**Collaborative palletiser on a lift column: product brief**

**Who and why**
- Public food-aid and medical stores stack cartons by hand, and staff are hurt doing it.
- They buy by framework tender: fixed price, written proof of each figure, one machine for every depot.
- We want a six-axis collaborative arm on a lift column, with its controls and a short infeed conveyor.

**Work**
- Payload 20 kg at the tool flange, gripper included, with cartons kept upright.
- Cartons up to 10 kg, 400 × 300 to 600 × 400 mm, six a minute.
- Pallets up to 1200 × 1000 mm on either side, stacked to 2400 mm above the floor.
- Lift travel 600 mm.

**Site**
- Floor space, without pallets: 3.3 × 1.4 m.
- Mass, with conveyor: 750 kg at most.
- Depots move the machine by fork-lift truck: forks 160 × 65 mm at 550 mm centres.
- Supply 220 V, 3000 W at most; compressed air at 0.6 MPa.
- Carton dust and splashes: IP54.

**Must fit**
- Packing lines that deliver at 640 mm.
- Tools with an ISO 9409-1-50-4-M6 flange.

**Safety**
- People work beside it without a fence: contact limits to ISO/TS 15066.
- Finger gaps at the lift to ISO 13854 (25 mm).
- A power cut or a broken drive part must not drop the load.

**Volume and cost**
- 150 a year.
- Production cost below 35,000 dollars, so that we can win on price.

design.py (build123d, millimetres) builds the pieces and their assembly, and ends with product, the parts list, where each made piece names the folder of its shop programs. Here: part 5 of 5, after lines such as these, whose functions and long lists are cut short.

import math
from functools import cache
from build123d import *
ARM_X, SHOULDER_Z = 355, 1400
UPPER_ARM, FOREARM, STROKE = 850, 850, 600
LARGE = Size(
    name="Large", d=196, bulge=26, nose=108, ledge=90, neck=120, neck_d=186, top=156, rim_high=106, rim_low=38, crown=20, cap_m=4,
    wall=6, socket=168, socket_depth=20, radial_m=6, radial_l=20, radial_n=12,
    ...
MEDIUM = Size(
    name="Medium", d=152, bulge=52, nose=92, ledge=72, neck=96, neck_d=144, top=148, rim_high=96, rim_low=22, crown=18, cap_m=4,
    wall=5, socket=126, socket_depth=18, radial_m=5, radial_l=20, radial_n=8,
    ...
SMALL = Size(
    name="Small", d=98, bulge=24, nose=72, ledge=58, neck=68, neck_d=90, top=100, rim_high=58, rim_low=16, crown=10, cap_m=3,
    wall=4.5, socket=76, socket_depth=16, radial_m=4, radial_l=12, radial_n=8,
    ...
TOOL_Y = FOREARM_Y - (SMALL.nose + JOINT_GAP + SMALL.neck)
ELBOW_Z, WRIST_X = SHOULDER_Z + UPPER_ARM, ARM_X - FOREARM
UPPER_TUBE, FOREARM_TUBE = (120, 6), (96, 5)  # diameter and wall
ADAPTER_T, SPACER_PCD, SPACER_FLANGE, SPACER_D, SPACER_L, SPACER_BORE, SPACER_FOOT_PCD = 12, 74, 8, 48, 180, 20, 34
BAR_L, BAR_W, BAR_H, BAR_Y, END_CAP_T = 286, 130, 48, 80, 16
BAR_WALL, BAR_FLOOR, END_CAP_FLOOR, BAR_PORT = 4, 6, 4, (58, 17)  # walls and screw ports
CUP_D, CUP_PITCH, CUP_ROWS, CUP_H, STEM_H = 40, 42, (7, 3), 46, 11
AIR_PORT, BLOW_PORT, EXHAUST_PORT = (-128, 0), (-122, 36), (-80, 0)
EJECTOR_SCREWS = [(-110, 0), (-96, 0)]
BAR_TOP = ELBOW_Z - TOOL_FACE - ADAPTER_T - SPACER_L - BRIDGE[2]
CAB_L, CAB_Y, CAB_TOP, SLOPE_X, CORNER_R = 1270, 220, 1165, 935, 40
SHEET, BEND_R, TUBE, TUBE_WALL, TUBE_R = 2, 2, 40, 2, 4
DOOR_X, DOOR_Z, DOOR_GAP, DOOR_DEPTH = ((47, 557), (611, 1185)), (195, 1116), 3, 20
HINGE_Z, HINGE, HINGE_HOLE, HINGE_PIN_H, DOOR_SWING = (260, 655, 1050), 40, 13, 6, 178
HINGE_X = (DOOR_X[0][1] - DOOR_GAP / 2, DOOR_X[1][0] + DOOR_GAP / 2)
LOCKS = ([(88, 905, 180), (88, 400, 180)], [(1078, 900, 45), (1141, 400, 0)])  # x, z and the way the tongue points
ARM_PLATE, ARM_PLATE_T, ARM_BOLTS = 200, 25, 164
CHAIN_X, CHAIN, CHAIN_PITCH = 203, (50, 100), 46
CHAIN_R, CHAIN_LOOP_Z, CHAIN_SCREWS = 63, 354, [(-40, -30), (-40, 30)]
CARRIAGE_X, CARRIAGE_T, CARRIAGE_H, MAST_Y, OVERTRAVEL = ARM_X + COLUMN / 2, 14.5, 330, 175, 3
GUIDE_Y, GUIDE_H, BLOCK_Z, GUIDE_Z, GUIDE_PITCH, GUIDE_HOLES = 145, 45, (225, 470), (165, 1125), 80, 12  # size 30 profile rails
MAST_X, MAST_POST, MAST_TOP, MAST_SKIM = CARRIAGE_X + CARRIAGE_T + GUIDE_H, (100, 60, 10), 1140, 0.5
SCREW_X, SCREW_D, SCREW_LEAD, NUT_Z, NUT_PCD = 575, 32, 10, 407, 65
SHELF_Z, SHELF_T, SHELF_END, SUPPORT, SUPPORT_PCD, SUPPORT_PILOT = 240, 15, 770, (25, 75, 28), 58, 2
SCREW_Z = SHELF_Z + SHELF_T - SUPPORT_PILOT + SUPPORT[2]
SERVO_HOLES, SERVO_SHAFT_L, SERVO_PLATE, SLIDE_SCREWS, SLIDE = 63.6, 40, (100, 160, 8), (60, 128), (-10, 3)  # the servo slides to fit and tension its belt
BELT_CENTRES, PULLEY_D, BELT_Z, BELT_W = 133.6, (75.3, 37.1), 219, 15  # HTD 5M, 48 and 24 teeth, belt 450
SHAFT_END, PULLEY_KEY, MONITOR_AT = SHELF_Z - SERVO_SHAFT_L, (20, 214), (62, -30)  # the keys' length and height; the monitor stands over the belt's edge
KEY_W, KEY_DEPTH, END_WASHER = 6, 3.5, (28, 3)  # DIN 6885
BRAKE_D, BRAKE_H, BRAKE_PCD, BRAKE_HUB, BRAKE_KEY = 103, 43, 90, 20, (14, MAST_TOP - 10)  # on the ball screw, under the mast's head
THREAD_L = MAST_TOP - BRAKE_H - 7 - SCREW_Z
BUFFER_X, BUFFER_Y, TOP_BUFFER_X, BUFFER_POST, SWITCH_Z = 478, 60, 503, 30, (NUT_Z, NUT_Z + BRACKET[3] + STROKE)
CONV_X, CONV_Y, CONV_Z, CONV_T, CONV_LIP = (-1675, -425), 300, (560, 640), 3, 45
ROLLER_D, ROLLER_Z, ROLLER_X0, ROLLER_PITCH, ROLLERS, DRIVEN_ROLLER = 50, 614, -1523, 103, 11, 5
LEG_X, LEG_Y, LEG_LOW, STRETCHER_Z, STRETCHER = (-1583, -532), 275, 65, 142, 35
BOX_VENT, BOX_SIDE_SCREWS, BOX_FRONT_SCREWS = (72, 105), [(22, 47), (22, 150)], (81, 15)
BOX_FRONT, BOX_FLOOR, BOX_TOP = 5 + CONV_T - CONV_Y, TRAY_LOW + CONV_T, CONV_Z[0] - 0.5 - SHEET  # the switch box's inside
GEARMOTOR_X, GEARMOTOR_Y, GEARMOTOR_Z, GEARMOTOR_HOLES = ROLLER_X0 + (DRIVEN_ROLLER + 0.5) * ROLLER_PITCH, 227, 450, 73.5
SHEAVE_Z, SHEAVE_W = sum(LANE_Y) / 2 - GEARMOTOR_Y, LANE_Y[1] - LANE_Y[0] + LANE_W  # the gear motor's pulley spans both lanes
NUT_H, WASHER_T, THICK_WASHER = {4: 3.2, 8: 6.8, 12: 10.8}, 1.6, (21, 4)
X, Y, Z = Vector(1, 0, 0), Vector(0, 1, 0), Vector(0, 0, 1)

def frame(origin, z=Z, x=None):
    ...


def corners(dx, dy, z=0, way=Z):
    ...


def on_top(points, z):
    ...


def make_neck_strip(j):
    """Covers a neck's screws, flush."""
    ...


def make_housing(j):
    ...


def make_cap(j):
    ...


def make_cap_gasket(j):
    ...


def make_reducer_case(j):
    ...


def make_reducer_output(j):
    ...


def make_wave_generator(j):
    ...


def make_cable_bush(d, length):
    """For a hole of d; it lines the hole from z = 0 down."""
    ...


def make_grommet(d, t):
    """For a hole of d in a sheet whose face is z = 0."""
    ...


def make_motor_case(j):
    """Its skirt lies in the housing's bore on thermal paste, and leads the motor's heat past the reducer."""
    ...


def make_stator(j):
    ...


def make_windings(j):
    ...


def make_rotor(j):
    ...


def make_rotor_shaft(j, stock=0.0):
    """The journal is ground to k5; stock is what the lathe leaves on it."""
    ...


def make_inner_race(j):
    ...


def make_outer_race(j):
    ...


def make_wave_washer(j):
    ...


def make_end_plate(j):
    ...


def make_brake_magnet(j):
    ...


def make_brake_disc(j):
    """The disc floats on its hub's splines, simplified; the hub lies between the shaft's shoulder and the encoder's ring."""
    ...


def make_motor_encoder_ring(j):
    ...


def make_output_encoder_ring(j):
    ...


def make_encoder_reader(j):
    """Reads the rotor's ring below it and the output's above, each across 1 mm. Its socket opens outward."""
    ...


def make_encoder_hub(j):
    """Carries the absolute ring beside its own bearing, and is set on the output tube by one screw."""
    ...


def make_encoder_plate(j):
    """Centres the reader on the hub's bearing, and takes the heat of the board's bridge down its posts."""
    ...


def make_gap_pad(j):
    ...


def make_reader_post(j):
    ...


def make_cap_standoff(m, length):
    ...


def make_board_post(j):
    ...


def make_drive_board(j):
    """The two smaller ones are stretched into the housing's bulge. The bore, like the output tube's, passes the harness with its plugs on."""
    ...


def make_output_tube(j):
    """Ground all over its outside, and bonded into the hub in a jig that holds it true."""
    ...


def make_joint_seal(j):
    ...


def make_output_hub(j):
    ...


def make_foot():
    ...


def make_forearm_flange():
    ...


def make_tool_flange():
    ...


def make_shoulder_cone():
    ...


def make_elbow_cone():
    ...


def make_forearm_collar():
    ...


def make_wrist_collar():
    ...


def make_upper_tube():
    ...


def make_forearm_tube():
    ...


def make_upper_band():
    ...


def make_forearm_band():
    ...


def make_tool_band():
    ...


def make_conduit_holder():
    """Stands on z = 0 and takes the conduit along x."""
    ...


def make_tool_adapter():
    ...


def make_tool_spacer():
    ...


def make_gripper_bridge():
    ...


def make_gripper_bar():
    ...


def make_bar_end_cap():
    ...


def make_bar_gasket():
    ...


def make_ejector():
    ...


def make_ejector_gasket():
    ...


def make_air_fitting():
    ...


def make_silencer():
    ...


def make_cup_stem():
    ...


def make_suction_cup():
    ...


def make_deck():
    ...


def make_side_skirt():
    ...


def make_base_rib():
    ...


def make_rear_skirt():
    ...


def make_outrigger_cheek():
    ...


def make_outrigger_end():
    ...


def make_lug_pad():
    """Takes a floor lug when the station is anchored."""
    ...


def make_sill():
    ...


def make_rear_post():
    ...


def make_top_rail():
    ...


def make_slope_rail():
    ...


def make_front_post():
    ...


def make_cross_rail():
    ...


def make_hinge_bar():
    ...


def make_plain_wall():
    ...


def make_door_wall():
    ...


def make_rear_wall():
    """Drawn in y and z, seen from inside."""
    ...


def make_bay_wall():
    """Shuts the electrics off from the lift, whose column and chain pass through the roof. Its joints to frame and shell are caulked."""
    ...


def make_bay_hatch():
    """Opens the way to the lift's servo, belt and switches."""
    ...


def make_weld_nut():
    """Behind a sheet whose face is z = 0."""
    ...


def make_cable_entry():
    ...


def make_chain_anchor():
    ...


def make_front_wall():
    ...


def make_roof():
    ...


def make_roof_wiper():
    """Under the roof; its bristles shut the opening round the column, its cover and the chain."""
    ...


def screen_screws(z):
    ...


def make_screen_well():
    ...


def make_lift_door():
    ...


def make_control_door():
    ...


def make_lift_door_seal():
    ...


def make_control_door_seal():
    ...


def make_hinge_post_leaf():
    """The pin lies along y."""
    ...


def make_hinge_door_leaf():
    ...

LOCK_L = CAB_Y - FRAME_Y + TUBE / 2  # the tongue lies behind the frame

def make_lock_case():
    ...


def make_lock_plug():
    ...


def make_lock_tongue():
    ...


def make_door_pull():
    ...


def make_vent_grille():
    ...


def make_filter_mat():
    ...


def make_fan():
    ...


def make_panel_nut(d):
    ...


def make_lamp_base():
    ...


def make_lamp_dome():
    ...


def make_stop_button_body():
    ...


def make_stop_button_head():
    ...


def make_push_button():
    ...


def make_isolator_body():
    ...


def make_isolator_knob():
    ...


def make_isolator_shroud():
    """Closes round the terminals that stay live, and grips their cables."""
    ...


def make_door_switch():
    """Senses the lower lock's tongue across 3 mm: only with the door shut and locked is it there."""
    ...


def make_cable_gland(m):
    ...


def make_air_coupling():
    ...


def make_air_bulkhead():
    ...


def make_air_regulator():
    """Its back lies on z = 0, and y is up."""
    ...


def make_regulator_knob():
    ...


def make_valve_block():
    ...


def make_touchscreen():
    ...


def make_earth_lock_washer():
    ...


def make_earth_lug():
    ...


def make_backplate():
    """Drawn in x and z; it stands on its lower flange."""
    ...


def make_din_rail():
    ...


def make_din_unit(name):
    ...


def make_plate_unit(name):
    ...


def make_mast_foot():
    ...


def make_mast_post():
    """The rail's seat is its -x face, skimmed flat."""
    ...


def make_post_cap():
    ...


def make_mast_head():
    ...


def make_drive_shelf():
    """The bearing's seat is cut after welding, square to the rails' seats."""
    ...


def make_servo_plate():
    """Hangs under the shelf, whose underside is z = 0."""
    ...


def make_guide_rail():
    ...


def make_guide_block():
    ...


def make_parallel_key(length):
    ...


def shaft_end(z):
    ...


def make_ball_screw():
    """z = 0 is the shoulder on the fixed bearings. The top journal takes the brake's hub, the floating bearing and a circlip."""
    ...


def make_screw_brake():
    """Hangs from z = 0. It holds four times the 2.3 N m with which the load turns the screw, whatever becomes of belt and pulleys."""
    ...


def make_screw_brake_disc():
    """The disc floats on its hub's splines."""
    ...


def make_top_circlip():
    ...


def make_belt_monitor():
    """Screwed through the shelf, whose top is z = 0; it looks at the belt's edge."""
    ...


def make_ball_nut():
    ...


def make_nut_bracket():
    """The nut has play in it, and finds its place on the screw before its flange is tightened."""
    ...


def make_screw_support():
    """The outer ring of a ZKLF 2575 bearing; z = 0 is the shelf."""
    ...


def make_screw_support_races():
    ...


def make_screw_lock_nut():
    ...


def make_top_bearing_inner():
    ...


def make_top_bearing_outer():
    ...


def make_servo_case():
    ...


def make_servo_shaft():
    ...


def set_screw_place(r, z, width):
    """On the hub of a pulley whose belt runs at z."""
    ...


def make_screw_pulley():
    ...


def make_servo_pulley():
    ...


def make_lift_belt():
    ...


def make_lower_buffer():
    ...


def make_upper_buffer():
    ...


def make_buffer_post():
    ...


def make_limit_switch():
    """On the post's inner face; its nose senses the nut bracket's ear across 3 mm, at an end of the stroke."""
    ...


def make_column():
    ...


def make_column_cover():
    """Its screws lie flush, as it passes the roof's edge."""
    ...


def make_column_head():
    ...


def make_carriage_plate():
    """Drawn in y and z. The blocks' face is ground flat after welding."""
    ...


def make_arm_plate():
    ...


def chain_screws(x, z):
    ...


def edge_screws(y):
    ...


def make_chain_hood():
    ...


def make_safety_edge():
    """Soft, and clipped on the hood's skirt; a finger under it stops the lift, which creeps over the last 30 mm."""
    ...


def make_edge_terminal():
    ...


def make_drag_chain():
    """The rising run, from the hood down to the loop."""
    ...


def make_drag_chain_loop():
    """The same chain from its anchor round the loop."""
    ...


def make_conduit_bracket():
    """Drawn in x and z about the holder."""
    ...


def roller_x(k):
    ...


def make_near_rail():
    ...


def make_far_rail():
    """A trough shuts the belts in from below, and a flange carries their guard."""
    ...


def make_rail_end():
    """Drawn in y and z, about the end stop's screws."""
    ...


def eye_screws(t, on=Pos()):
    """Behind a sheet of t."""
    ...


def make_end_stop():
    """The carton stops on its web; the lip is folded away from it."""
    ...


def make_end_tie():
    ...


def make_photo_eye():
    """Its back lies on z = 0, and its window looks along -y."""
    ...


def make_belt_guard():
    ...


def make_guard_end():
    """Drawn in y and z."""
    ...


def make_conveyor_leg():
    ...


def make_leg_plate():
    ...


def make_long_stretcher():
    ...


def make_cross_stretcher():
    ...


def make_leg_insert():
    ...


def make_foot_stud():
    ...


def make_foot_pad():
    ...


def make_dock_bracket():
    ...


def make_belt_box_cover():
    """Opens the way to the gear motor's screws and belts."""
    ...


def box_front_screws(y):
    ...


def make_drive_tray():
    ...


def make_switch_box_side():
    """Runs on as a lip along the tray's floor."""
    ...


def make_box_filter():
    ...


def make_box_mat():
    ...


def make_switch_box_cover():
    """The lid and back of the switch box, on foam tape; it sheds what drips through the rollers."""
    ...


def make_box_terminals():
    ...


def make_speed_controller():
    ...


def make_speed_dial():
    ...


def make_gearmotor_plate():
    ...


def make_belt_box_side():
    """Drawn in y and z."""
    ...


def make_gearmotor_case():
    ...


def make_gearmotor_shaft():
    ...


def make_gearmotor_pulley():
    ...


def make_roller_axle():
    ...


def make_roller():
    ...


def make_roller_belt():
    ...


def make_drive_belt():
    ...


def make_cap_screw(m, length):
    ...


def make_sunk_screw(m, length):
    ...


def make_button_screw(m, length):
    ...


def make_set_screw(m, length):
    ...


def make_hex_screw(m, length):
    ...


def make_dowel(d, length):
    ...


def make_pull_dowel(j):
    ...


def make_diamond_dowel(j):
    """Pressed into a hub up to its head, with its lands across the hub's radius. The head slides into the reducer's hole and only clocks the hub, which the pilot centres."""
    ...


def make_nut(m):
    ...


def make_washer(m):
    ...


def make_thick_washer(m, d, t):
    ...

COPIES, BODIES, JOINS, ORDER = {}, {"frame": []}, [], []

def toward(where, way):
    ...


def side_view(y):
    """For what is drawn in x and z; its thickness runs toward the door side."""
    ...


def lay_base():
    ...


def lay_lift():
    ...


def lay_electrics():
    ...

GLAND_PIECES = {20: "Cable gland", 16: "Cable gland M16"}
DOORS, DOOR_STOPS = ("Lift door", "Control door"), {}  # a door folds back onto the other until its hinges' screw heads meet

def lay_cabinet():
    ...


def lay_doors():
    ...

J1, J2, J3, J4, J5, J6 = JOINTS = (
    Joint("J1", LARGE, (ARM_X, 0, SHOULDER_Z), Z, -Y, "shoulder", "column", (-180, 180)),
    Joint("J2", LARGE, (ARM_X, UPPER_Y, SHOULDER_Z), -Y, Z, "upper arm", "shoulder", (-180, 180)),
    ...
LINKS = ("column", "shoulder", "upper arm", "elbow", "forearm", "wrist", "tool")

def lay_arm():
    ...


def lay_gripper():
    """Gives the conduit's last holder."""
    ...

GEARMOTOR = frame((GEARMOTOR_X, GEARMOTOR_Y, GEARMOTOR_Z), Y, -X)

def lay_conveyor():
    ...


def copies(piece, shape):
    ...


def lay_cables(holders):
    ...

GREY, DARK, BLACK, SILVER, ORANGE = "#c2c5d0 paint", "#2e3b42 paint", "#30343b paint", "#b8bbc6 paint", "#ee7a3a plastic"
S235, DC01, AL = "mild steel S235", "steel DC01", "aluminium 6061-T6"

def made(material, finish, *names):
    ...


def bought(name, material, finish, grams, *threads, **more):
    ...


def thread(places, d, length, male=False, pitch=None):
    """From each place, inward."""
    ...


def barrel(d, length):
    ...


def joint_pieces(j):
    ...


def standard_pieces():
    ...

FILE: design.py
def station_pieces():
    guide, spindle = "profile rail and carriage 30, standard, 960 long, 38.7 kN", f"ball screw and nut 32 x 10, thread {THREAD_L} long, 47.1 kN"
    support, servo = "ball screw support bearing ZKLF 2575, double-row angular contact, sealed", "AC servo motor 80 frame, 220 V 750 W, 2.4 N m, with 24 V brake and absolute encoder, IP65"
    lock, hinge, stop = "quarter-turn cabinet lock M22 x 40", "zinc butt hinge 40 x 40", "emergency stop button 22 mm, low head 40, two NC contacts"
    lamp, isolator, fan = "dome signal lamp 50 mm, 24 V 2 W, with buzzer and moulded lead, IP65 on both sides of the panel", "rotary isolator switch 230 V 25 A, two poles", "filter fan 150 mm, 24 V 6 W, IP54"
    regulator, cup, foot = "air filter regulator, 1 MPa, wall type with rear inlet", "vacuum bellows cup 40, 2.5 folds, on an M10x1 stem with flow restrictor", "levelling foot M12, 84 across"
    gearmotor, dial, roller = "gear motor 90 frame, 220 V 120 W, 12.5 to 1", "motor speed controller 220 V 120 W, panel type", "conveyor roller 50 x 594 with poly-V head and ball bearings"
    outlet, brake, box_filter = "outlet filter 150 mm, IP54", "spring-applied brake 10 N m, 24 V 25 W, with friction flange and cover ring, bore 20 with keyway, IP54", "vent filter 68 mm in a frame, IP54"
    chain = f"drag chain 50 x 100, pitch {CHAIN_PITCH}, radius {CHAIN_R}, 31 links, with end brackets"

    def wheel(name, grams, bore_d, z, width):
        return bought(name, "aluminium", "aluminium", grams, thread([set_screw_place(bore_d / 2 + 7, z, width)], 5, 7))

    def door_rubber(door):
        return bought(f"door seal frame {DOOR_X[door][1] - DOOR_X[door][0]} x {DOOR_Z[1] - DOOR_Z[0]}, EPDM sponge lip on a wire-cored carrier", "foam", "black rubber", 300)

    def rubber(h):
        return bought(f"rubber buffer 30 x {h}, M8 stud", "rubber NR", "black rubber", 20 + h, thread([Pos()], 8, 12, True))

    def clamp(d):
        return bought(f"bolted band clamp {d} x 20 with saddle", "stainless steel 304", "stainless steel", d, thread([frame((d / 2 + 14, 0, 0), X)], 5, 11))

    return {
        **made(S235, DARK, "Deck", "Side skirt", "Base rib", "Rear skirt", "Outrigger cheek", "Outrigger end", "Lug pad", "Mast foot", "Mast post", "Post cap", "Mast head", "Drive shelf", "Servo plate"),
        **made(S235, "#26323f paint", "Column", "Column head", "Carriage plate", "Conduit bracket"), **made(DC01, "#26323f paint", "Column cover", "Chain hood"),
        **made(S235, GREY, "Sill", "Rear post", "Top rail", "Slope rail", "Front post", "Cross rail", "Hinge bar", "Conveyor leg", "Long stretcher", "Cross stretcher", "Leg plate", "Rail end", "Gearmotor plate"),
        **made(DC01, GREY, "Door wall", "Plain wall", "Rear wall", "Front wall", "Roof", "Screen well", "Lift door", "Control door", "Bay wall", "Bay hatch", "Chain anchor"),
        **made(DC01, GREY, "Near rail", "Far rail", "End stop", "End tie", "Drive tray", "Switch box side", "Switch box cover", "Belt box side", "Belt box cover", "Dock bracket"), **made(DC01, "#d9692a paint", "Belt guard", "Guard end"),
        **made("galvanised steel DX51D", "zinc steel", "Backplate"), **made(AL, SILVER, "Foot", "Forearm flange"),
        **made(AL, BLACK, "Shoulder cone", "Elbow cone", "Forearm collar", "Wrist collar", "Upper tube", "Forearm tube"),
        **made(AL, "aluminium", "Nut bracket", "Arm plate", "Tool flange", "Tool adapter", "Tool spacer", "Gripper bridge"),
        **made("aluminium 6063-T6", "aluminium", "Gripper bar"), **made(AL, "#3f7fd6 anodised aluminium", "Bar end cap"), **made("rubber NBR", "black rubber", "Bar gasket", "Ejector gasket"),
        "Guide rail": bought(guide, "bearing steel", "ground steel", 4290), "Guide block": bought(guide, "bearing steel", "ground steel", 880, thread(corners(40, 40, GUIDE_H), 8, 10)),
        "Ball screw": bought(spindle, "bearing steel", "bright steel", 5300, thread([Pos(0, 0, THREAD_L)], SCREW_D, THREAD_L, True, SCREW_LEAD), thread([Pos(0, 0, -SUPPORT[2])], 25, 18, True, 1.5),
                             thread(shaft_end(SHAFT_END - SCREW_Z), 6, 16)),
        "Screw brake": bought(brake, "steel", "zinc steel", 1400), "Screw brake disc": bought(brake, "steel", "grey steel", 150),
        **{f"Parallel key {length}": bought(f"parallel key DIN6885 A 6 x 6 x {length}, steel C45", "steel C45", "bright steel", length / 4) for length, z in (PULLEY_KEY, BRAKE_KEY)},
        "End washer": bought("shaft end washer 28 x 3, for M6", "steel", "blackened steel", 14), "Thick washer": bought("thick washer DIN 7349 M8, 21 x 4", "steel", "zinc steel", 9),
        "Top circlip": bought("shaft circlip DIN 471 20 x 1.2, groove 19 x 1.3", "spring steel", "blackened spring steel", 1.3),
        "Buffer post": bought("hexagon standoff M8 x 30, 22 across, male and female", "steel", "zinc steel", 95, thread([Pos()], 8, 12, True), thread([Pos(0, 0, BUFFER_POST)], 8, 14)),
        "Belt monitor": bought("photoelectric barrel sensor M12x1, 24 V, background suppression, IP67", "brass", "nickel", 30, thread([Pos()], 12, 24, True, 1)),
        "Safety edge": bought("pressure-sensitive safety edge 12 x 42, clip-on, mitred, 24 V, IP65", "rubber EPDM", "black rubber", 200),
        "Edge terminal": bought("terminal box 24 V, two poles, IP54", "PA6", "black plastic", 15, thread(edge_screws(ARM_PLATE / 2), 4, 8)),
        "Roof wiper": bought("brush frame, cut to size, self-adhesive", "PA6", "black plastic", 120),
        "Door switch": bought("fail-safe inductive door switch 24 V, two channels, IP67", "plastic", "yellow plastic", 90, thread([frame((0, z, 0), -Z) for z in (-11, 11)], 4, 8)),
        "Isolator shroud": bought("terminal shroud for the isolator, IP54", "rubber EPDM", "black rubber", 25),
        "Ball nut": bought(spindle, "bearing steel", "grey steel", 935, thread([Pos(0, 0, 78)], SCREW_D, 90, False, SCREW_LEAD)),
        "Screw support": bought(support, "bearing steel", "bright steel", 550), "Screw support races": bought(support, "bearing steel", "bright steel", 170),
        "Screw lock nut": bought("shaft lock nut M25x1.5 with locking pins", "steel", "blackened steel", 70, thread([Pos()], 25, 16, False, 1.5)),
        "Top bearing inner": {"bought": "BEARING 6204"}, "Top bearing outer": {"bought": "BEARING 6204"},
        "Servo case": bought(servo, "aluminium", "black paint", 2700), "Servo shaft": bought(servo, "steel", "bright steel", 900, thread(shaft_end(-SERVO_SHAFT_L), 6, 16)),
        "Screw pulley": wheel("timing pulley HTD 5M, 48 teeth, bore 20 with keyway", 260, 20, BELT_Z, BELT_W), "Servo pulley": wheel("timing pulley HTD 5M, 24 teeth, bore 19 with keyway", 60, 19, BELT_Z, BELT_W),
        "Lift belt": bought("timing belt HTD 5M, 15 wide, 450 long", "rubber CR", "black rubber", 28), "Lower buffer": rubber(15), "Upper buffer": rubber(40),
        "Limit switch": bought("inductive limit switch 24 V, block type, 5 mm range on all metals, IP67", "plastic", "yellow plastic", 45),
        "Drag chain": bought(chain, "PA6", "black plastic", 1150, thread(chain_screws(0, 0), 5, 12)), "Drag chain loop": bought(chain, "PA6", "black plastic", 720, thread(chain_screws(0, 0), 5, 12)),
        "Breaker": bought("circuit breaker 230 V C20 A, two poles", "plastic", "white plastic", 240), "Contactor": bought("contactor 230 V 25 A, coil 24 V, with mirror contact", "plastic", "grey plastic", 380),
        "Control breaker": bought("circuit breaker 230 V C6 A, one pole and neutral", "plastic", "white plastic", 120), "Arm breaker": bought("DC circuit breaker 60 V B50 A, one pole", "plastic", "white plastic", 120),
        "Conveyor breaker": bought("residual current breaker 230 V C2 A, 30 mA, one pole and neutral", "plastic", "white plastic", 130),
        "Conveyor relay": bought("relay 230 V 16 A, coil 24 V, in a rail socket", "plastic", "blue plastic", 70),
        "Safety relay": bought("configurable safety relay 24 V, 12 safe inputs, 4 pairs of safe outputs 2 A", "plastic", "yellow plastic", 260), "Control supply": bought("power supply 230 V to 24 V 10 A", "steel", "aluminium", 600),
        "Terminal row": bought("row of rail terminals 76 A, with earth terminals and a 1 A fuse terminal", "PA6", "grey plastic", 320), "Mains filter": bought("mains filter 230 V 20 A", "steel", "zinc steel", 650),
        "Motion controller": bought("EtherCAT motion controller 24 V 25 W, 16 inputs, 16 outputs", "plastic", "dark grey plastic", 900), "Shunt regulator": bought("shunt regulator 48 V 40 A", "aluminium", "black paint", 400),
        "Arm supply": bought("power supply 230 V to 48 V 50 A, 2400 W, fan cooled", "steel", "aluminium", 4000), "Lift drive": bought("EtherCAT servo drive 220 V 750 W, with safe torque off and 24 V brake output", "plastic", "dark grey plastic", 1400),
        "Braking resistor": bought("braking resistor 2 ohm 200 W", "aluminium", "aluminium", 450), "DIN rail": bought("top-hat rail EN 60715 35 x 7.5", "steel", "zinc steel", 110),
        "Earth lock washer": bought("serrated lock washer DIN 6798 A 4.3", "spring steel", "zinc steel", 0.2), "Earth lug": bought("crimped ring lug M4, 2.5 mm2", "copper", "nickel", 1.5),
        "Touchscreen": bought("touch panel 12 inch, 24 V 15 W", "plastic", "#d6d2d2 plastic", 2100, thread(screen_screws(0), 4, 8)),
        "Stop button body": bought(stop, "plastic", "#e8d9a0 plastic", 45, barrel(22, 55)), "Stop button head": bought(stop, "plastic", "red plastic", 15),
        "Push button": bought("flush push button 22 mm, 24 V", "stainless steel", "stainless steel", 35, barrel(22, 40)),
        "Lamp base": bought(lamp, "plastic", "black plastic", 45, barrel(22, 30)), "Lamp dome": bought(lamp, "PC", "white plastic", 20),
        "Isolator body": bought(isolator, "plastic", "yellow plastic", 130, barrel(22, 60)), "Isolator knob": bought(isolator, "plastic", "red plastic", 20),
        **{f"Panel nut M{d}": bought(f"panel nut M{d}x1.5", "brass", "nickel", 7, thread([Pos(0, 0, 4)], d, 4, False, 1.5)) for d in (16, 20, 22)},
        **{name: bought(f"cable gland M{m}x1.5, grips {m - 12} to {m - 8}", "PA6", "black plastic", m - 8, barrel(m, 10)) for m, name in GLAND_PIECES.items()},
        "Air coupling": bought("bulkhead quick coupling M20x1.5", "steel", "#3a3030 paint", 120, barrel(20, 16)),
        "Air bulkhead": bought("bulkhead push-in union 8, M20x1.5", "brass", "nickel", 40, barrel(20, 16)),
        "Air regulator": bought(regulator, "aluminium", "#b8bbc6 paint", 350, thread([frame((x, 0, 0), -Z) for x in (-13, 13)], 5, 12)), "Regulator knob": bought(regulator, "plastic", "black plastic", 25),
        "Valve block": bought("manifold of four solenoid valves 24 V 2 W, two open and two closed without current, with vacuum switches, IP65", "aluminium", "aluminium", 650, thread([frame((x, 0, 0), -Z) for x in (-45, 45)], 5, 12)),
        "Fan grille": bought(fan, "ABS", "#dfe3ea plastic", 160), "Fan": bought(fan, "PBT", "black plastic", 280), "Fan mat": bought(fan, "polyester felt", "white felt", 5),
        "Vent grille": bought(outlet, "ABS", "#dfe3ea plastic", 160), "Vent mat": bought(outlet, "polyester felt", "white felt", 5),
        "Cable entry": bought("split cable entry plate with eighteen gripping grommets, IP54", "PA6", "black plastic", 160),
        "Weld nut": bought("round-base weld nut M4", "steel", "bright steel", 2, thread([Pos(0, 0, -SHEET)], 4, 5)),
        "Lift door seal": door_rubber(0), "Control door seal": door_rubber(1),
        "Door pull": bought("recessed snap-in pull 34 x 100", "ABS", "#a4a8b2 plastic", 18),
        "Hinge post leaf": bought(hinge, "zinc", "black paint", 30), "Hinge door leaf": bought(hinge, "zinc", "black paint", 24),
        "Lock case": bought(lock, "zinc", "chrome", 70, barrel(22, LOCK_L - 1)), "Lock plug": bought(lock, "zinc", "chrome", 35, thread([frame((0, 0, -LOCK_L - 2.8), -Z)], 5, 12)),
        "Lock tongue": bought("lock tongue 60, square 8", "steel", "zinc steel", 30),
        "Upper band": clamp(UPPER_TUBE[0]), "Forearm band": clamp(FOREARM_TUBE[0]), "Tool band": clamp(SPACER_D), "Conduit holder": bought("conduit holder for 24 mm", "PA6", "black plastic", 30),
        "Ejector": bought("multi-stage vacuum ejector, 0.6 MPa, 200 l/min, with non-return flap", "aluminium", "black plastic", 110, thread(on_top(EJECTOR_SCREWS, 0), 4, 9), thread(on_top([AIR_PORT, EXHAUST_PORT], 0), 10, 9, False, 1)),
        "Air fitting": bought("self-sealing push-in fitting 8, M10x1", "brass", "nickel", 14, thread([Pos()], 10, 14, True, 1)), "Silencer": bought("sintered silencer M10x1", "brass", "brass", 12, thread([Pos()], 10, 14, True, 1)),
        "Cup stem": bought(cup, "aluminium", "aluminium", 7, thread([Pos(0, 0, BAR_FLOOR)], 10, BAR_FLOOR, True, 1)), "Suction cup": bought(cup, "silicone", "#1478b4 rubber", 11),
        "Leg insert": bought("ribbed tube insert 40 x 40 with steel M12 thread", "PA6", "grey plastic", 40, thread([Pos(0, 0, 26)], 12, 30)),
        "Foot stud": bought(foot, "steel", "zinc steel", 90, thread([Pos(0, 0, LEG_LOW + 40)], 12, LEG_LOW, True)), "Foot pad": bought(foot, "PA6", "black plastic", 90),
        "Gearmotor case": bought(gearmotor, "aluminium", "grey paint", 4200, thread(corners(GEARMOTOR_HOLES, GEARMOTOR_HOLES), 6, 14)), "Gearmotor shaft": bought(gearmotor, "steel", "bright steel", 300),
        "Gearmotor pulley": wheel("poly-V pulley 50 for two belts, bore 15", 160, 15, SHEAVE_Z, SHEAVE_W),
        "Speed controller": bought(dial, "plastic", "#8fbde6 plastic", 220), "Speed dial": bought(dial, "plastic", "black plastic", 10),
        "Roller axle": bought(roller, "steel", "zinc steel", 540, thread([Pos(0, 0, CONV_Y - CONV_T), frame((0, 0, CONV_T - CONV_Y), -Z)], 8, 16)), "Roller": bought(roller, "steel", "chrome", 1150),
        "Roller belt": bought("elastic poly-V belt PJ 336, 4 ribs", "rubber", "black rubber", 9), "Drive belt": bought("elastic poly-V belt PJ 486, 4 ribs", "rubber", "black rubber", 13),
        "Box filter": bought(box_filter, "PA6", "black plastic", 45, thread(on_top(BOX_SIDE_SCREWS, 6), 4, 6)), "Box mat": bought(box_filter, "polyester felt", "white felt", 2),
        "Box terminals": bought("terminal strip 230 V 16 A, with earth terminals", "PA6", "grey plastic", 90, thread(box_front_screws(BOX_FRONT), 4, 9)),
        "Photo eye": bought("photoelectric sensor 24 V, diffuse, range 300", "plastic", "black plastic", 25, thread(eye_screws(0), 4, 10))}


# ================================================================ Motion
def hinge(name, on, moves, where, **more):
    return {"name": name, "type": "hinge", "on": on, "moves": moves, "at": list(where.position), "axis": [round(v, 4) for v in toward(where, Z)], **more}


def door_joints():
    joints, skin = [], side_view(-CAB_Y)
    for door, body in enumerate(name.lower() for name in DOORS):
        locks = [f"lock {2 * door + k + 1}" for k in (0, 1)]
        pin = frame((HINGE_X[door], -CAB_Y - HINGE_PIN_H, HINGE_Z[1]), Z * (1 - 2 * door))
        joints.append(hinge(body, "frame", body, pin, range=[0, DOOR_SWING], after={lock: 90 for lock in locks}, holds_by="hand"))
        for k, (lock, (x, z, _)) in enumerate(zip(locks, LOCKS[door])):
            joints.append(hinge(lock, body, lock, skin * Pos(x, z, 0), holds_by=[BODIES[lock][1], ("Rear post-1", "Rear post-1", "Slope rail-1", "Front post-1")[2 * door + k]]))
    return joints


def arm_pose(swing, radius, height, lift=0):
    """Joint values that put the wrist at a radius and a height, with the gripper level."""
    rise = height - lift - SHOULDER_Z
    spread, slant = math.degrees(math.acos(math.hypot(radius, rise) / (UPPER_ARM + FOREARM))), math.degrees(math.atan2(rise, radius))
    shoulder, forearm = round(90 - slant - spread), round(spread - slant)
    return {"lift": lift, "J1": swing, "J2": shoulder, "J3": forearm - shoulder, "J5": forearm}


if __name__ == "__main__":
    lay_base()
    lay_lift()
    lay_electrics()
    lay_cabinet()
    conduit_holders = lay_arm()
    conduit_holders.append(lay_gripper())
    lay_doors()
    lay_conveyor()
    assembly = Compound(children=[
        *copies("Deck", make_deck()),  # Deck

        *copies("Rear skirt", make_rear_skirt()),  # Rear skirt
        *copies("Side skirt", make_side_skirt()),  # Side skirt
        *copies("Base rib", make_base_rib()),  # Base rib
        *copies("Outrigger cheek", make_outrigger_cheek()),  # Outrigger cheek
        *copies("Outrigger end", make_outrigger_end()),  # Outrigger end
        *copies("Lug pad", make_lug_pad()),  # Lug pad
        *copies("Mast foot", make_mast_foot()),  # Mast foot
        *copies("Mast post", make_mast_post()),  # Mast post
        *copies("Drive shelf", make_drive_shelf()),  # Drive shelf
        *copies("Post cap", make_post_cap()),  # Post cap
        *copies("Guide rail", make_guide_rail()),  # Guide rail
        *copies("Guide block", make_guide_block()),  # Guide block
        *copies("Lower buffer", make_lower_buffer()),  # Lower buffer
        *copies("Limit switch", make_limit_switch()),  # Limit switch
        *copies("Ball screw", make_ball_screw()),  # Ball screw
        *copies("Ball nut", make_ball_nut()),  # Ball nut
        *copies("Nut bracket", make_nut_bracket()),  # Nut bracket
        *copies("Screw support races", make_screw_support_races()),  # Screw support races
        *copies("Screw support", make_screw_support()),  # Screw support
        *copies("Screw lock nut", make_screw_lock_nut()),  # Screw lock nut
        *copies("Mast head", make_mast_head()),  # Mast head
        *copies("Upper buffer", make_upper_buffer()),  # Upper buffer
        *copies("Buffer post", make_buffer_post()),  # Buffer post
        *copies("Screw brake", make_screw_brake()),  # Screw brake
        *copies("Screw brake disc", make_screw_brake_disc()),  # Screw brake disc
        *copies("Top circlip", make_top_circlip()),  # Top circlip
        *copies("Parallel key 14", make_parallel_key(BRAKE_KEY[0])),  # Parallel key 14
        *copies("Parallel key 20", make_parallel_key(PULLEY_KEY[0])),  # Parallel key 20
        *copies("Belt monitor", make_belt_monitor()),  # Belt monitor
        *copies("Top bearing inner", make_top_bearing_inner()),  # Top bearing inner
        *copies("Top bearing outer", make_top_bearing_outer()),  # Top bearing outer
        *copies("Servo plate", make_servo_plate()),  # Servo plate
        *copies("Servo case", make_servo_case()),  # Servo case
        *copies("Servo shaft", make_servo_shaft()),  # Servo shaft
        *copies("Screw pulley", make_screw_pulley()),  # Screw pulley
        *copies("Servo pulley", make_servo_pulley()),  # Servo pulley
        *copies("Lift belt", make_lift_belt()),  # Lift belt
        *copies("Column", make_column()),  # Column
        *copies("Column head", make_column_head()),  # Column head
        *copies("Carriage plate", make_carriage_plate()),  # Carriage plate
        *copies("Column cover", make_column_cover()),  # Column cover
        *copies("Backplate", make_backplate()),  # Backplate
        *copies("Earth lock washer", make_earth_lock_washer()),  # Earth lock washer
        *copies("Earth lug", make_earth_lug()),  # Earth lug
        *copies("DIN rail", make_din_rail()),  # DIN rail
        *copies("Breaker", make_din_unit("Breaker")),  # Breaker
        *copies("Contactor", make_din_unit("Contactor")),  # Contactor
        *copies("Safety relay", make_din_unit("Safety relay")),  # Safety relay
        *copies("Control supply", make_din_unit("Control supply")),  # Control supply
        *copies("Terminal row", make_din_unit("Terminal row")),  # Terminal row
        *copies("Mains filter", make_din_unit("Mains filter")),  # Mains filter
        *copies("Control breaker", make_din_unit("Control breaker")),  # Control breaker
        *copies("Arm breaker", make_din_unit("Arm breaker")),  # Arm breaker
        *copies("Conveyor breaker", make_din_unit("Conveyor breaker")),  # Conveyor breaker
        *copies("Conveyor relay", make_din_unit("Conveyor relay")),  # Conveyor relay
        *copies("Motion controller", make_din_unit("Motion controller")),  # Motion controller
        *copies("Shunt regulator", make_din_unit("Shunt regulator")),  # Shunt regulator
        *copies("Arm supply", make_plate_unit("Arm supply")),  # Arm supply
        *copies("Lift drive", make_plate_unit("Lift drive")),  # Lift drive
        *copies("Braking resistor", make_plate_unit("Braking resistor")),  # Braking resistor
        *copies("Cross rail", make_cross_rail()),  # Cross rail
        *copies("Top rail", make_top_rail()),  # Top rail
        *copies("Rear post", make_rear_post()),  # Rear post
        *copies("Slope rail", make_slope_rail()),  # Slope rail
        *copies("Front post", make_front_post()),  # Front post
        *copies("Sill", make_sill()),  # Sill
        *copies("Bay wall", make_bay_wall()),  # Bay wall
        *copies("Hinge bar", make_hinge_bar()),  # Hinge bar
        *copies("Weld nut", make_weld_nut()),  # Weld nut
        *copies("Door wall", make_door_wall()),  # Door wall
        *copies("Plain wall", make_plain_wall()),  # Plain wall
        *copies("Rear wall", make_rear_wall()),  # Rear wall
        *copies("Chain anchor", make_chain_anchor()),  # Chain anchor
        *copies("Front wall", make_front_wall()),  # Front wall
        *copies("Roof", make_roof()),  # Roof
        *copies("Roof wiper", make_roof_wiper()),  # Roof wiper
        *copies("Screen well", make_screen_well()),  # Screen well
        *copies("Touchscreen", make_touchscreen()),  # Touchscreen
        *copies("Stop button body", make_stop_button_body()),  # Stop button body
        *copies("Stop button head", make_stop_button_head()),  # Stop button head
        *copies("Panel nut M22", make_panel_nut(22)),  # Panel nut M22
        *copies("Push button", make_push_button()),  # Push button
        *copies("Lamp base", make_lamp_base()),  # Lamp base
        *copies("Lamp dome", make_lamp_dome()),  # Lamp dome
        *copies("Isolator body", make_isolator_body()),  # Isolator body
        *copies("Isolator knob", make_isolator_knob()),  # Isolator knob
        *copies("Isolator shroud", make_isolator_shroud()),  # Isolator shroud
        *copies("Door switch", make_door_switch()),  # Door switch
        *copies("Cable gland", make_cable_gland(20)),  # Cable gland
        *copies("Panel nut M20", make_panel_nut(20)),  # Panel nut M20
        *copies("Cable gland M16", make_cable_gland(16)),  # Cable gland M16
        *copies("Panel nut M16", make_panel_nut(16)),  # Panel nut M16
        *copies("Air coupling", make_air_coupling()),  # Air coupling
        *copies("Air bulkhead", make_air_bulkhead()),  # Air bulkhead
        *copies("Air regulator", make_air_regulator()),  # Air regulator
        *copies("Regulator knob", make_regulator_knob()),  # Regulator knob
        *copies("Valve block", make_valve_block()),  # Valve block
        *copies("Fan grille", make_vent_grille()),  # Fan grille
        *copies("Fan mat", make_filter_mat()),  # Fan mat
        *copies("Fan", make_fan()),  # Fan
        *copies("Vent grille", make_vent_grille()),  # Vent grille
        *copies("Vent mat", make_filter_mat()),  # Vent mat
        *copies("Cable entry", make_cable_entry()),  # Cable entry
        *copies("Grommet 13x3", make_grommet(13, 3)),  # Grommet 13x3
        *copies("Grommet 20x3", make_grommet(20, 3)),  # Grommet 20x3
        *copies("Grommet 9x3", make_grommet(9, 3)),  # Grommet 9x3
        *copies("Lift door seal", make_lift_door_seal()),  # Lift door seal
        *copies("Control door seal", make_control_door_seal()),  # Control door seal
        *copies("Bay hatch", make_bay_hatch()),  # Bay hatch
        *copies("Control door", make_control_door()),  # Control door
        *copies("Door pull", make_door_pull()),  # Door pull
        *copies("Lock case", make_lock_case()),  # Lock case
        *copies("Lock plug", make_lock_plug()),  # Lock plug
        *copies("Hinge post leaf", make_hinge_post_leaf()),  # Hinge post leaf
        *copies("Hinge door leaf", make_hinge_door_leaf()),  # Hinge door leaf
        *copies("Lock tongue", make_lock_tongue()),  # Lock tongue
        *copies("Lift door", make_lift_door()),  # Lift door
        *copies("Large reducer case", make_reducer_case(LARGE)),  # Large reducer case
        *copies("Large reducer output", make_reducer_output(LARGE)),  # Large reducer output
        *copies("Large wave generator", make_wave_generator(LARGE)),  # Large wave generator
        *copies("Large motor case", make_motor_case(LARGE)),  # Large motor case
        *copies("Large stator", make_stator(LARGE)),  # Large stator
        *copies("Large windings", make_windings(LARGE)),  # Large windings
        *copies("Large rotor shaft", make_rotor_shaft(LARGE)),  # Large rotor shaft
        *copies("Large rotor", make_rotor(LARGE)),  # Large rotor
        *copies("Large inner race", make_inner_race(LARGE)),  # Large inner race
        *copies("Large outer race", make_outer_race(LARGE)),  # Large outer race
        *copies("Large wave washer", make_wave_washer(LARGE)),  # Large wave washer
        *copies("Large end plate", make_end_plate(LARGE)),  # Large end plate
        *copies("Large brake magnet", make_brake_magnet(LARGE)),  # Large brake magnet
        *copies("Large brake disc", make_brake_disc(LARGE)),  # Large brake disc
        *copies("Large motor encoder ring", make_motor_encoder_ring(LARGE)),  # Large motor encoder ring
        *copies("Large reader post", make_reader_post(LARGE)),  # Large reader post
        *copies("Large housing", make_housing(LARGE)),  # Large housing
        *copies("Large joint seal", make_joint_seal(LARGE)),  # Large joint seal
        *copies("Foot", make_foot()),  # Foot
        *copies("Large output tube", make_output_tube(LARGE)),  # Large output tube
        *copies("Large encoder reader", make_encoder_reader(LARGE)),  # Large encoder reader
        *copies("Large encoder plate", make_encoder_plate(LARGE)),  # Large encoder plate
        *copies("Large encoder hub", make_encoder_hub(LARGE)),  # Large encoder hub
        *copies("Large gap pad", make_gap_pad(LARGE)),  # Large gap pad
        *copies("Large output encoder ring", make_output_encoder_ring(LARGE)),  # Large output encoder ring
        *copies("Large board post", make_board_post(LARGE)),  # Large board post
        *copies("Large drive board", make_drive_board(LARGE)),  # Large drive board
        *copies("Cable bush 20x18", make_cable_bush(20, 18)),  # Cable bush 20x18
        *copies("Arm plate", make_arm_plate()),  # Arm plate
        *copies("Chain hood", make_chain_hood()),  # Chain hood
        *copies("Drag chain", make_drag_chain()),  # Drag chain
        *copies("Drag chain loop", make_drag_chain_loop()),  # Drag chain loop
        *copies("Safety edge", make_safety_edge()),  # Safety edge
        *copies("Edge terminal", make_edge_terminal()),  # Edge terminal
        *copies("Conduit bracket", make_conduit_bracket()),  # Conduit bracket
        *copies("Conduit holder", make_conduit_holder()),  # Conduit holder
        *copies("Large output hub", make_output_hub(LARGE)),  # Large output hub
        *copies("Large neck strip", make_neck_strip(LARGE)),  # Large neck strip
        *copies("Large pull dowel", make_pull_dowel(LARGE)),  # Large pull dowel
        *copies("Large diamond dowel", make_diamond_dowel(LARGE)),  # Large diamond dowel
        *copies("Upper tube", make_upper_tube()),  # Upper tube
        *copies("Upper band", make_upper_band()),  # Upper band
        *copies("Shoulder cone", make_shoulder_cone()),  # Shoulder cone
        *copies("Elbow cone", make_elbow_cone()),  # Elbow cone
        *copies("Medium reducer case", make_reducer_case(MEDIUM)),  # Medium reducer case
        *copies("Medium reducer output", make_reducer_output(MEDIUM)),  # Medium reducer output
        *copies("Medium wave generator", make_wave_generator(MEDIUM)),  # Medium wave generator
        *copies("Medium motor case", make_motor_case(MEDIUM)),  # Medium motor case
        *copies("Medium stator", make_stator(MEDIUM)),  # Medium stator
        *copies("Medium windings", make_windings(MEDIUM)),  # Medium windings
        *copies("Medium rotor shaft", make_rotor_shaft(MEDIUM)),  # Medium rotor shaft
        *copies("Medium rotor", make_rotor(MEDIUM)),  # Medium rotor
        *copies("Medium inner race", make_inner_race(MEDIUM)),  # Medium inner race
        *copies("Medium outer race", make_outer_race(MEDIUM)),  # Medium outer race
        *copies("Medium wave washer", make_wave_washer(MEDIUM)),  # Medium wave washer
        *copies("Medium end plate", make_end_plate(MEDIUM)),  # Medium end plate
        *copies("Medium brake magnet", make_brake_magnet(MEDIUM)),  # Medium brake magnet
        *copies("Medium brake disc", make_brake_disc(MEDIUM)),  # Medium brake disc
        *copies("Medium motor encoder ring", make_motor_encoder_ring(MEDIUM)),  # Medium motor encoder ring
        *copies("Medium reader post", make_reader_post(MEDIUM)),  # Medium reader post
        *copies("Medium housing", make_housing(MEDIUM)),  # Medium housing
        *copies("Medium joint seal", make_joint_seal(MEDIUM)),  # Medium joint seal
        *copies("Medium output hub", make_output_hub(MEDIUM)),  # Medium output hub
        *copies("Medium output tube", make_output_tube(MEDIUM)),  # Medium output tube
        *copies("Medium encoder reader", make_encoder_reader(MEDIUM)),  # Medium encoder reader
        *copies("Medium encoder plate", make_encoder_plate(MEDIUM)),  # Medium encoder plate
        *copies("Medium encoder hub", make_encoder_hub(MEDIUM)),  # Medium encoder hub
        *copies("Medium gap pad", make_gap_pad(MEDIUM)),  # Medium gap pad
        *copies("Medium output encoder ring", make_output_encoder_ring(MEDIUM)),  # Medium output encoder ring
        *copies("Medium board post", make_board_post(MEDIUM)),  # Medium board post
        *copies("Medium drive board", make_drive_board(MEDIUM)),  # Medium drive board
        *copies("Medium neck strip", make_neck_strip(MEDIUM)),  # Medium neck strip
        *copies("Medium pull dowel", make_pull_dowel(MEDIUM)),  # Medium pull dowel
        *copies("Medium diamond dowel", make_diamond_dowel(MEDIUM)),  # Medium diamond dowel
        *copies("Forearm flange", make_forearm_flange()),  # Forearm flange
        *copies("Forearm tube", make_forearm_tube()),  # Forearm tube
        *copies("Forearm band", make_forearm_band()),  # Forearm band
        *copies("Forearm collar", make_forearm_collar()),  # Forearm collar
        *copies("Wrist collar", make_wrist_collar()),  # Wrist collar
        *copies("Small reducer case", make_reducer_case(SMALL)),  # Small reducer case
        *copies("Small reducer output", make_reducer_output(SMALL)),  # Small reducer output
        *copies("Small wave generator", make_wave_generator(SMALL)),  # Small wave generator
        *copies("Small motor case", make_motor_case(SMALL)),  # Small motor case
        *copies("Small stator", make_stator(SMALL)),  # Small stator
        *copies("Small windings", make_windings(SMALL)),  # Small windings
        *copies("Small rotor shaft", make_rotor_shaft(SMALL)),  # Small rotor shaft
        *copies("Small rotor", make_rotor(SMALL)),  # Small rotor
        *copies("Small inner race", make_inner_race(SMALL)),  # Small inner race
        *copies("Small outer race", make_outer_race(SMALL)),  # Small outer race
        *copies("Small wave washer", make_wave_washer(SMALL)),  # Small wave washer
        *copies("Small end plate", make_end_plate(SMALL)),  # Small end plate
        *copies("Small brake magnet", make_brake_magnet(SMALL)),  # Small brake magnet
        *copies("Small brake disc", make_brake_disc(SMALL)),  # Small brake disc
        *copies("Small motor encoder ring", make_motor_encoder_ring(SMALL)),  # Small motor encoder ring
        *copies("Small reader post", make_reader_post(SMALL)),  # Small reader post
        *copies("Small housing", make_housing(SMALL)),  # Small housing
        *copies("Small joint seal", make_joint_seal(SMALL)),  # Small joint seal
        *copies("Small output hub", make_output_hub(SMALL)),  # Small output hub
        *copies("Small output tube", make_output_tube(SMALL)),  # Small output tube
        *copies("Small encoder reader", make_encoder_reader(SMALL)),  # Small encoder reader
        *copies("Small encoder plate", make_encoder_plate(SMALL)),  # Small encoder plate
        *copies("Small encoder hub", make_encoder_hub(SMALL)),  # Small encoder hub
        *copies("Small gap pad", make_gap_pad(SMALL)),  # Small gap pad
        *copies("Small output encoder ring", make_output_encoder_ring(SMALL)),  # Small output encoder ring
        *copies("Small board post", make_board_post(SMALL)),  # Small board post
        *copies("Small drive board", make_drive_board(SMALL)),  # Small drive board
        *copies("Small neck strip", make_neck_strip(SMALL)),  # Small neck strip
        *copies("Small pull dowel", make_pull_dowel(SMALL)),  # Small pull dowel
        *copies("Small diamond dowel", make_diamond_dowel(SMALL)),  # Small diamond dowel
        *copies("Tool flange", make_tool_flange()),  # Tool flange
        *copies("Large cap gasket", make_cap_gasket(LARGE)),  # Large cap gasket
        *copies("Cap standoff M4x50", make_cap_standoff(4, 50)),  # Cap standoff M4x50
        *copies("Cap standoff M4x90", make_cap_standoff(4, 90)),  # Cap standoff M4x90
        *copies("Large cap", make_cap(LARGE)),  # Large cap
        *copies("Medium cap gasket", make_cap_gasket(MEDIUM)),  # Medium cap gasket
        *copies("Cap standoff M4x100", make_cap_standoff(4, 100)),  # Cap standoff M4x100
        *copies("Medium cap", make_cap(MEDIUM)),  # Medium cap
        *copies("Small cap gasket", make_cap_gasket(SMALL)),  # Small cap gasket
        *copies("Cap standoff M3x40", make_cap_standoff(3, 40)),  # Cap standoff M3x40
        *copies("Cap standoff M3x65", make_cap_standoff(3, 65)),  # Cap standoff M3x65
        *copies("Small cap", make_cap(SMALL)),  # Small cap
        *copies("Tool adapter", make_tool_adapter()),  # Tool adapter
        *copies("Tool spacer", make_tool_spacer()),  # Tool spacer
        *copies("Tool band", make_tool_band()),  # Tool band
        *copies("Gripper bridge", make_gripper_bridge()),  # Gripper bridge
        *copies("Gripper bar", make_gripper_bar()),  # Gripper bar
        *copies("Ejector gasket", make_ejector_gasket()),  # Ejector gasket
        *copies("Ejector", make_ejector()),  # Ejector
        *copies("Air fitting", make_air_fitting()),  # Air fitting
        *copies("Silencer", make_silencer()),  # Silencer
        *copies("Bar gasket", make_bar_gasket()),  # Bar gasket
        *copies("Bar end cap", make_bar_end_cap()),  # Bar end cap
        *copies("Cup stem", make_cup_stem()),  # Cup stem
        *copies("Suction cup", make_suction_cup()),  # Suction cup
        *copies("Drive tray", make_drive_tray()),  # Drive tray
        *copies("Gearmotor plate", make_gearmotor_plate()),  # Gearmotor plate
        *copies("Belt box side", make_belt_box_side()),  # Belt box side
        *copies("Switch box side", make_switch_box_side()),  # Switch box side
        *copies("Switch box cover", make_switch_box_cover()),  # Switch box cover
        *copies("Box filter", make_box_filter()),  # Box filter
        *copies("Box mat", make_box_mat()),  # Box mat
        *copies("Box terminals", make_box_terminals()),  # Box terminals
        *copies("Near rail", make_near_rail()),  # Near rail
        *copies("Far rail", make_far_rail()),  # Far rail
        *copies("Rail end", make_rail_end()),  # Rail end
        *copies("Conveyor leg", make_conveyor_leg()),  # Conveyor leg
        *copies("Leg plate", make_leg_plate()),  # Leg plate
        *copies("Cross stretcher", make_cross_stretcher()),  # Cross stretcher
        *copies("Long stretcher", make_long_stretcher()),  # Long stretcher
        *copies("Dock bracket", make_dock_bracket()),  # Dock bracket
        *copies("End tie", make_end_tie()),  # End tie
        *copies("End stop", make_end_stop()),  # End stop
        *copies("Leg insert", make_leg_insert()),  # Leg insert
        *copies("Foot stud", make_foot_stud()),  # Foot stud
        *copies("Foot pad", make_foot_pad()),  # Foot pad
        *copies("Gearmotor case", make_gearmotor_case()),  # Gearmotor case
        *copies("Gearmotor shaft", make_gearmotor_shaft()),  # Gearmotor shaft
        *copies("Gearmotor pulley", make_gearmotor_pulley()),  # Gearmotor pulley
        *copies("Speed controller", make_speed_controller()),  # Speed controller
        *copies("Speed dial", make_speed_dial()),  # Speed dial
        *copies("Roller axle", make_roller_axle()),  # Roller axle
        *copies("Roller", make_roller()),  # Roller
        *copies("Roller belt", make_roller_belt()),  # Roller belt
        *copies("Drive belt", make_drive_belt()),  # Drive belt
        *copies("Belt box cover", make_belt_box_cover()),  # Belt box cover
        *copies("Photo eye", make_photo_eye()),  # Photo eye
        *copies("Belt guard", make_belt_guard()),  # Belt guard
        *copies("Guard end", make_guard_end()),  # Guard end
        *copies("Button screw M3x6", make_button_screw(3, 6)),  # Button screw M3x6
        *copies("Button screw M3x8", make_button_screw(3, 8)),  # Button screw M3x8
        *copies("Button screw M4x10", make_button_screw(4, 10)),  # Button screw M4x10
        *copies("Button screw M4x12", make_button_screw(4, 12)),  # Button screw M4x12
        *copies("Button screw M4x6", make_button_screw(4, 6)),  # Button screw M4x6
        *copies("Button screw M4x8", make_button_screw(4, 8)),  # Button screw M4x8
        *copies("Button screw M5x10", make_button_screw(5, 10)),  # Button screw M5x10
        *copies("Button screw M5x12", make_button_screw(5, 12)),  # Button screw M5x12
        *copies("Button screw M5x6", make_button_screw(5, 6)),  # Button screw M5x6
        *copies("Button screw M6x10", make_button_screw(6, 10)),  # Button screw M6x10
        *copies("Button screw M8x16", make_button_screw(8, 16)),  # Button screw M8x16
        *copies("Button screw M8x25", make_button_screw(8, 25)),  # Button screw M8x25
        *copies("Cap screw M10x30", make_cap_screw(10, 30)),  # Cap screw M10x30
        *copies("Cap screw M12x35", make_cap_screw(12, 35)),  # Cap screw M12x35
        *copies("Cap screw M12x40", make_cap_screw(12, 40)),  # Cap screw M12x40
        *copies("Cap screw M2.5x16", make_cap_screw(2.5, 16)),  # Cap screw M2.5x16
        *copies("Cap screw M2.5x25", make_cap_screw(2.5, 25)),  # Cap screw M2.5x25
        *copies("Cap screw M2.5x35", make_cap_screw(2.5, 35)),  # Cap screw M2.5x35
        *copies("Cap screw M2.5x6", make_cap_screw(2.5, 6)),  # Cap screw M2.5x6
        *copies("Cap screw M3x10", make_cap_screw(3, 10)),  # Cap screw M3x10
        *copies("Cap screw M3x14", make_cap_screw(3, 14)),  # Cap screw M3x14
        *copies("Cap screw M3x18", make_cap_screw(3, 18)),  # Cap screw M3x18
        *copies("Cap screw M3x55", make_cap_screw(3, 55)),  # Cap screw M3x55
        *copies("Cap screw M3x8", make_cap_screw(3, 8)),  # Cap screw M3x8
        *copies("Cap screw M4x12", make_cap_screw(4, 12)),  # Cap screw M4x12
        *copies("Cap screw M4x14", make_cap_screw(4, 14)),  # Cap screw M4x14
        *copies("Cap screw M4x20", make_cap_screw(4, 20)),  # Cap screw M4x20
        *copies("Cap screw M4x30", make_cap_screw(4, 30)),  # Cap screw M4x30
        *copies("Cap screw M4x70", make_cap_screw(4, 70)),  # Cap screw M4x70
        *copies("Cap screw M4x8", make_cap_screw(4, 8)),  # Cap screw M4x8
        *copies("Cap screw M5x12", make_cap_screw(5, 12)),  # Cap screw M5x12
        *copies("Cap screw M5x16", make_cap_screw(5, 16)),  # Cap screw M5x16
        *copies("Cap screw M5x18", make_cap_screw(5, 18)),  # Cap screw M5x18
        *copies("Cap screw M5x20", make_cap_screw(5, 20)),  # Cap screw M5x20
        *copies("Cap screw M5x25", make_cap_screw(5, 25)),  # Cap screw M5x25
        *copies("Cap screw M5x35", make_cap_screw(5, 35)),  # Cap screw M5x35
        *copies("Cap screw M5x55", make_cap_screw(5, 55)),  # Cap screw M5x55
        *copies("Cap screw M6x14", make_cap_screw(6, 14)),  # Cap screw M6x14
        *copies("Cap screw M6x16", make_cap_screw(6, 16)),  # Cap screw M6x16
        *copies("Cap screw M6x18", make_cap_screw(6, 18)),  # Cap screw M6x18
        *copies("Cap screw M6x25", make_cap_screw(6, 25)),  # Cap screw M6x25
        *copies("Cap screw M6x30", make_cap_screw(6, 30)),  # Cap screw M6x30
        *copies("Cap screw M6x40", make_cap_screw(6, 40)),  # Cap screw M6x40
        *copies("Cap screw M8x14", make_cap_screw(8, 14)),  # Cap screw M8x14
        *copies("Cap screw M8x16", make_cap_screw(8, 16)),  # Cap screw M8x16
        *copies("Cap screw M8x20", make_cap_screw(8, 20)),  # Cap screw M8x20
        *copies("Cap screw M8x25", make_cap_screw(8, 25)),  # Cap screw M8x25
        *copies("Cap screw M8x30", make_cap_screw(8, 30)),  # Cap screw M8x30
        *copies("Dowel 6x15", make_dowel(6, 15)),  # Dowel 6x15
        *copies("Hex screw M6x16", make_hex_screw(6, 16)),  # Hex screw M6x16
        *copies("Nut M12", make_nut(12)),  # Nut M12
        *copies("Nut M4", make_nut(4)),  # Nut M4
        *copies("Nut M8", make_nut(8)),  # Nut M8
        *copies("Set screw M3x4", make_set_screw(3, 4)),  # Set screw M3x4
        *copies("Set screw M5x8", make_set_screw(5, 8)),  # Set screw M5x8
        *copies("Sunk screw M4x10", make_sunk_screw(4, 10)),  # Sunk screw M4x10
        *copies("Sunk screw M4x12", make_sunk_screw(4, 12)),  # Sunk screw M4x12
        *copies("Sunk screw M5x12", make_sunk_screw(5, 12)),  # Sunk screw M5x12
        *copies("Sunk screw M5x20", make_sunk_screw(5, 20)),  # Sunk screw M5x20
        *copies("Sunk screw M6x20", make_sunk_screw(6, 20)),  # Sunk screw M6x20
        *copies("Sunk screw M6x25", make_sunk_screw(6, 25)),  # Sunk screw M6x25
        *copies("Washer M8", make_washer(8)),  # Washer M8
        *copies("Thick washer", make_thick_washer(8, *THICK_WASHER)),  # Thick washer
        *copies("End washer", make_thick_washer(6, *END_WASHER)),  # End washer
    ])

    product = {
        "name": "Collaborative palletizer, 20 kg, on a lift column",
        "yearly": 150,
        "pieces": {**station_pieces(), **joint_pieces(LARGE), **joint_pieces(MEDIUM), **joint_pieces(SMALL), **standard_pieces()},
        "bodies": BODIES,
        "joins": JOINS,
        "joints": [
            {"name": "lift", "type": "slide", "on": "frame", "moves": "column", "at": [MAST_X - GUIDE_H / 2, 0, sum(BLOCK_Z) / 2], "axis": [0, 0, 1], "range": [-OVERTRAVEL, STROKE + OVERTRAVEL]},
            *[hinge(joint.name, on, moves, joint.place, range=joint.turns) for joint, on, moves in zip(JOINTS, LINKS, LINKS[1:])],  # the controller keeps the arm clear of the cabinet
            *[hinge(joint.rotor, joint.housed, joint.rotor, joint.place) for joint in JOINTS],
            hinge("lift screw", "frame", "lift screw", Pos(SCREW_X, 0, SCREW_Z)),
            hinge("lift motor", "frame", "lift motor", Pos(SCREW_X + BELT_CENTRES, 0, SCREW_Z)),
            hinge("conveyor", "frame", "conveyor motor", GEARMOTOR),
            *[hinge(f"roller {k + 1}", "frame", f"roller {k + 1}", frame((roller_x(k), 0, ROLLER_Z), Y)) for k in range(ROLLERS)],
            *door_joints()],
        "stops": [{"joint": "lift", "at": -OVERTRAVEL, "between": ["Carriage plate-1", "Lower buffer-1"]}, {"joint": "lift", "at": STROKE + OVERTRAVEL, "between": ["Nut bracket-1", "Upper buffer-1"]},
                  *[{"joint": door, "at": DOOR_SWING, "between": heads} for door, heads in DOOR_STOPS.items()]],
        "couples": [
            *[{"follows": joint.rotor, "drive": joint.name, "ratio": joint.size.ratio * (1 if joint in (J1, J2) else -1), "between": [joint.copies["wave generator"], joint.copies["reducer output"]], "unit": True} for joint in JOINTS],
            {"follows": "lift screw", "drive": "lift", "ratio": -360 / SCREW_LEAD, "between": ["Ball screw-1", "Ball nut-1"], "unit": True},
            {"follows": "lift motor", "drive": "lift screw", "between": ["Servo pulley-1", "Screw pulley-1"], "belt": "Lift belt-1"},
            *[{"follows": f"roller {DRIVEN_ROLLER + k}", "drive": "conveyor", "between": [f"Roller-{DRIVEN_ROLLER + k}", "Gearmotor pulley-1"], "belt": f"Drive belt-{k}"} for k in (1, 2)],
            *[{"follows": f"roller {k}", "drive": f"roller {n}", "between": [f"Roller-{k}", f"Roller-{n}"], "belt": f"Roller belt-{belt}"}
              for k, n, belt in [(k, k + 1, k) for k in range(DRIVEN_ROLLER, 0, -1)] + [(k + 2, k + 1, k) for k in range(DRIVEN_ROLLER + 1, ROLLERS - 1)]]],
        "drives": [
            {"joint": "lift", "by": ["Servo case-1", "Servo shaft-1"], "rated": 2500, "peak": 7500, "speed": 200, "brake": True},
            *[{"joint": joint.name, "by": [joint.copies["stator"], joint.copies["rotor"]], "rated": joint.size.rated, "peak": joint.size.peak, "speed": joint.size.speed, "brake": True} for joint in JOINTS],
            {"joint": "conveyor", "by": ["Gearmotor case-1", "Gearmotor shaft-1"], "rated": 7, "peak": 10, "speed": 650}],
        "tools": [{"on": "Gripper bridge-1", "at": [WRIST_X, TOOL_Y, BAR_TOP - BAR_H - STEM_H - CUP_H], "payload_kg": 20}],
        # Supply rails:
        #   220 V 14 A   mains lead > isolator > breaker > filter > 6 A breaker > 24 V supply, and through both contactors > 48 V supply, lift drive,
        #                and 2 A residual current breaker > conveyor relay > switch box
        #   earth        from the isolator's earth terminal to the backplate and the shell, and by the conveyor's lead to its frame
        #   48 V 50 A    arm supply > 50 A breaker > shunt regulator (braking resistor) > terminal row > drag chain > J1 > J2 > J3 > J4 board in 6 mm2,
        #                then that board's 15 A fuse > J5 > J6 board in 1.5 mm2. The controller plans the moves of arm and lift within 2000 W together. J6's outgoing plugs are spare
        #                0 V comes back by the black cores: boards > terminal row > shunt regulator > arm supply
        #   24 V 10 A    control supply > safety relay, contactor coils, controller, screen, lamps, valves, sensors, fan, conveyor relay, and the lift drive with both lift brakes
        # Drivers and inputs:
        #   J1 to J6 motors (orange wires), brakes (red) and encoder readers (grey): the drive board in the same housing; EtherCAT and two safety lines pass from board to board (green)
        #   lift servo and its brake (orange) and its encoder (green): the lift drive; the brake on the ball screw (blue): that drive's brake output, through the safety relay
        #   conveyor motor: its speed controller, which the controller starts and stops by the conveyor relay
        #   stop button, door switch, safety edge and belt monitor (yellow): the safety relay. It drops the two safety lines (48 V from the terminal row's fuse), which cuts every board's gate drivers and brake
        #   in hardware, takes the lift drive's torque and both lift brakes off, opens both contactors and tells the controller; the valves keep the vacuum.
        #   It closes again only on the reset button, once the contactors' mirror contacts have answered
        # Air: coupling > filter regulator > valve block > a red tube to each ejector, whose valve stays open without current, and a blue one to each bar, which blows off and lets the block sense the vacuum
        "cables": lay_cables(conduit_holders),
        "tolerances": {"together": [  # the pull dowels' holes are reamed through neck and spigot, with the neck closed
            ["Large housing", "Large output hub"], ["Large housing", "Shoulder cone"], ["Medium housing", "Elbow cone"], ["Medium housing", "Medium output hub"],
            ["Forearm flange", "Forearm collar"], ["Small housing", "Wrist collar"], ["Small housing", "Small output hub"]]},
        "order": ORDER,
        "show": [
            {"move": {**arm_pose(0, 1050, 1500), "conveyor": 720}, "seconds": 1.2}, {"move": arm_pose(0, 1050, 1360), "seconds": 0.5}, {"move": arm_pose(0, 1050, 1950, 300), "seconds": 1},
            {"move": {**arm_pose(80, 1100, 2300, STROKE), "J4": 10}, "seconds": 1.5}, {"move": {**arm_pose(80, 1250, 2000, STROKE), "J4": 0, "J6": -80}, "seconds": 0.8},
            {"move": {name: 0 for name in ("lift", "J1", "J2", "J3", "J5", "J6")}, "seconds": 1.5}],
        "spec": {"grams": 645000, "volts": 220, "watts": 3000, "ip": 54,
                 "mates": [["Tool flange-1", "PCD 50"]]},
    }
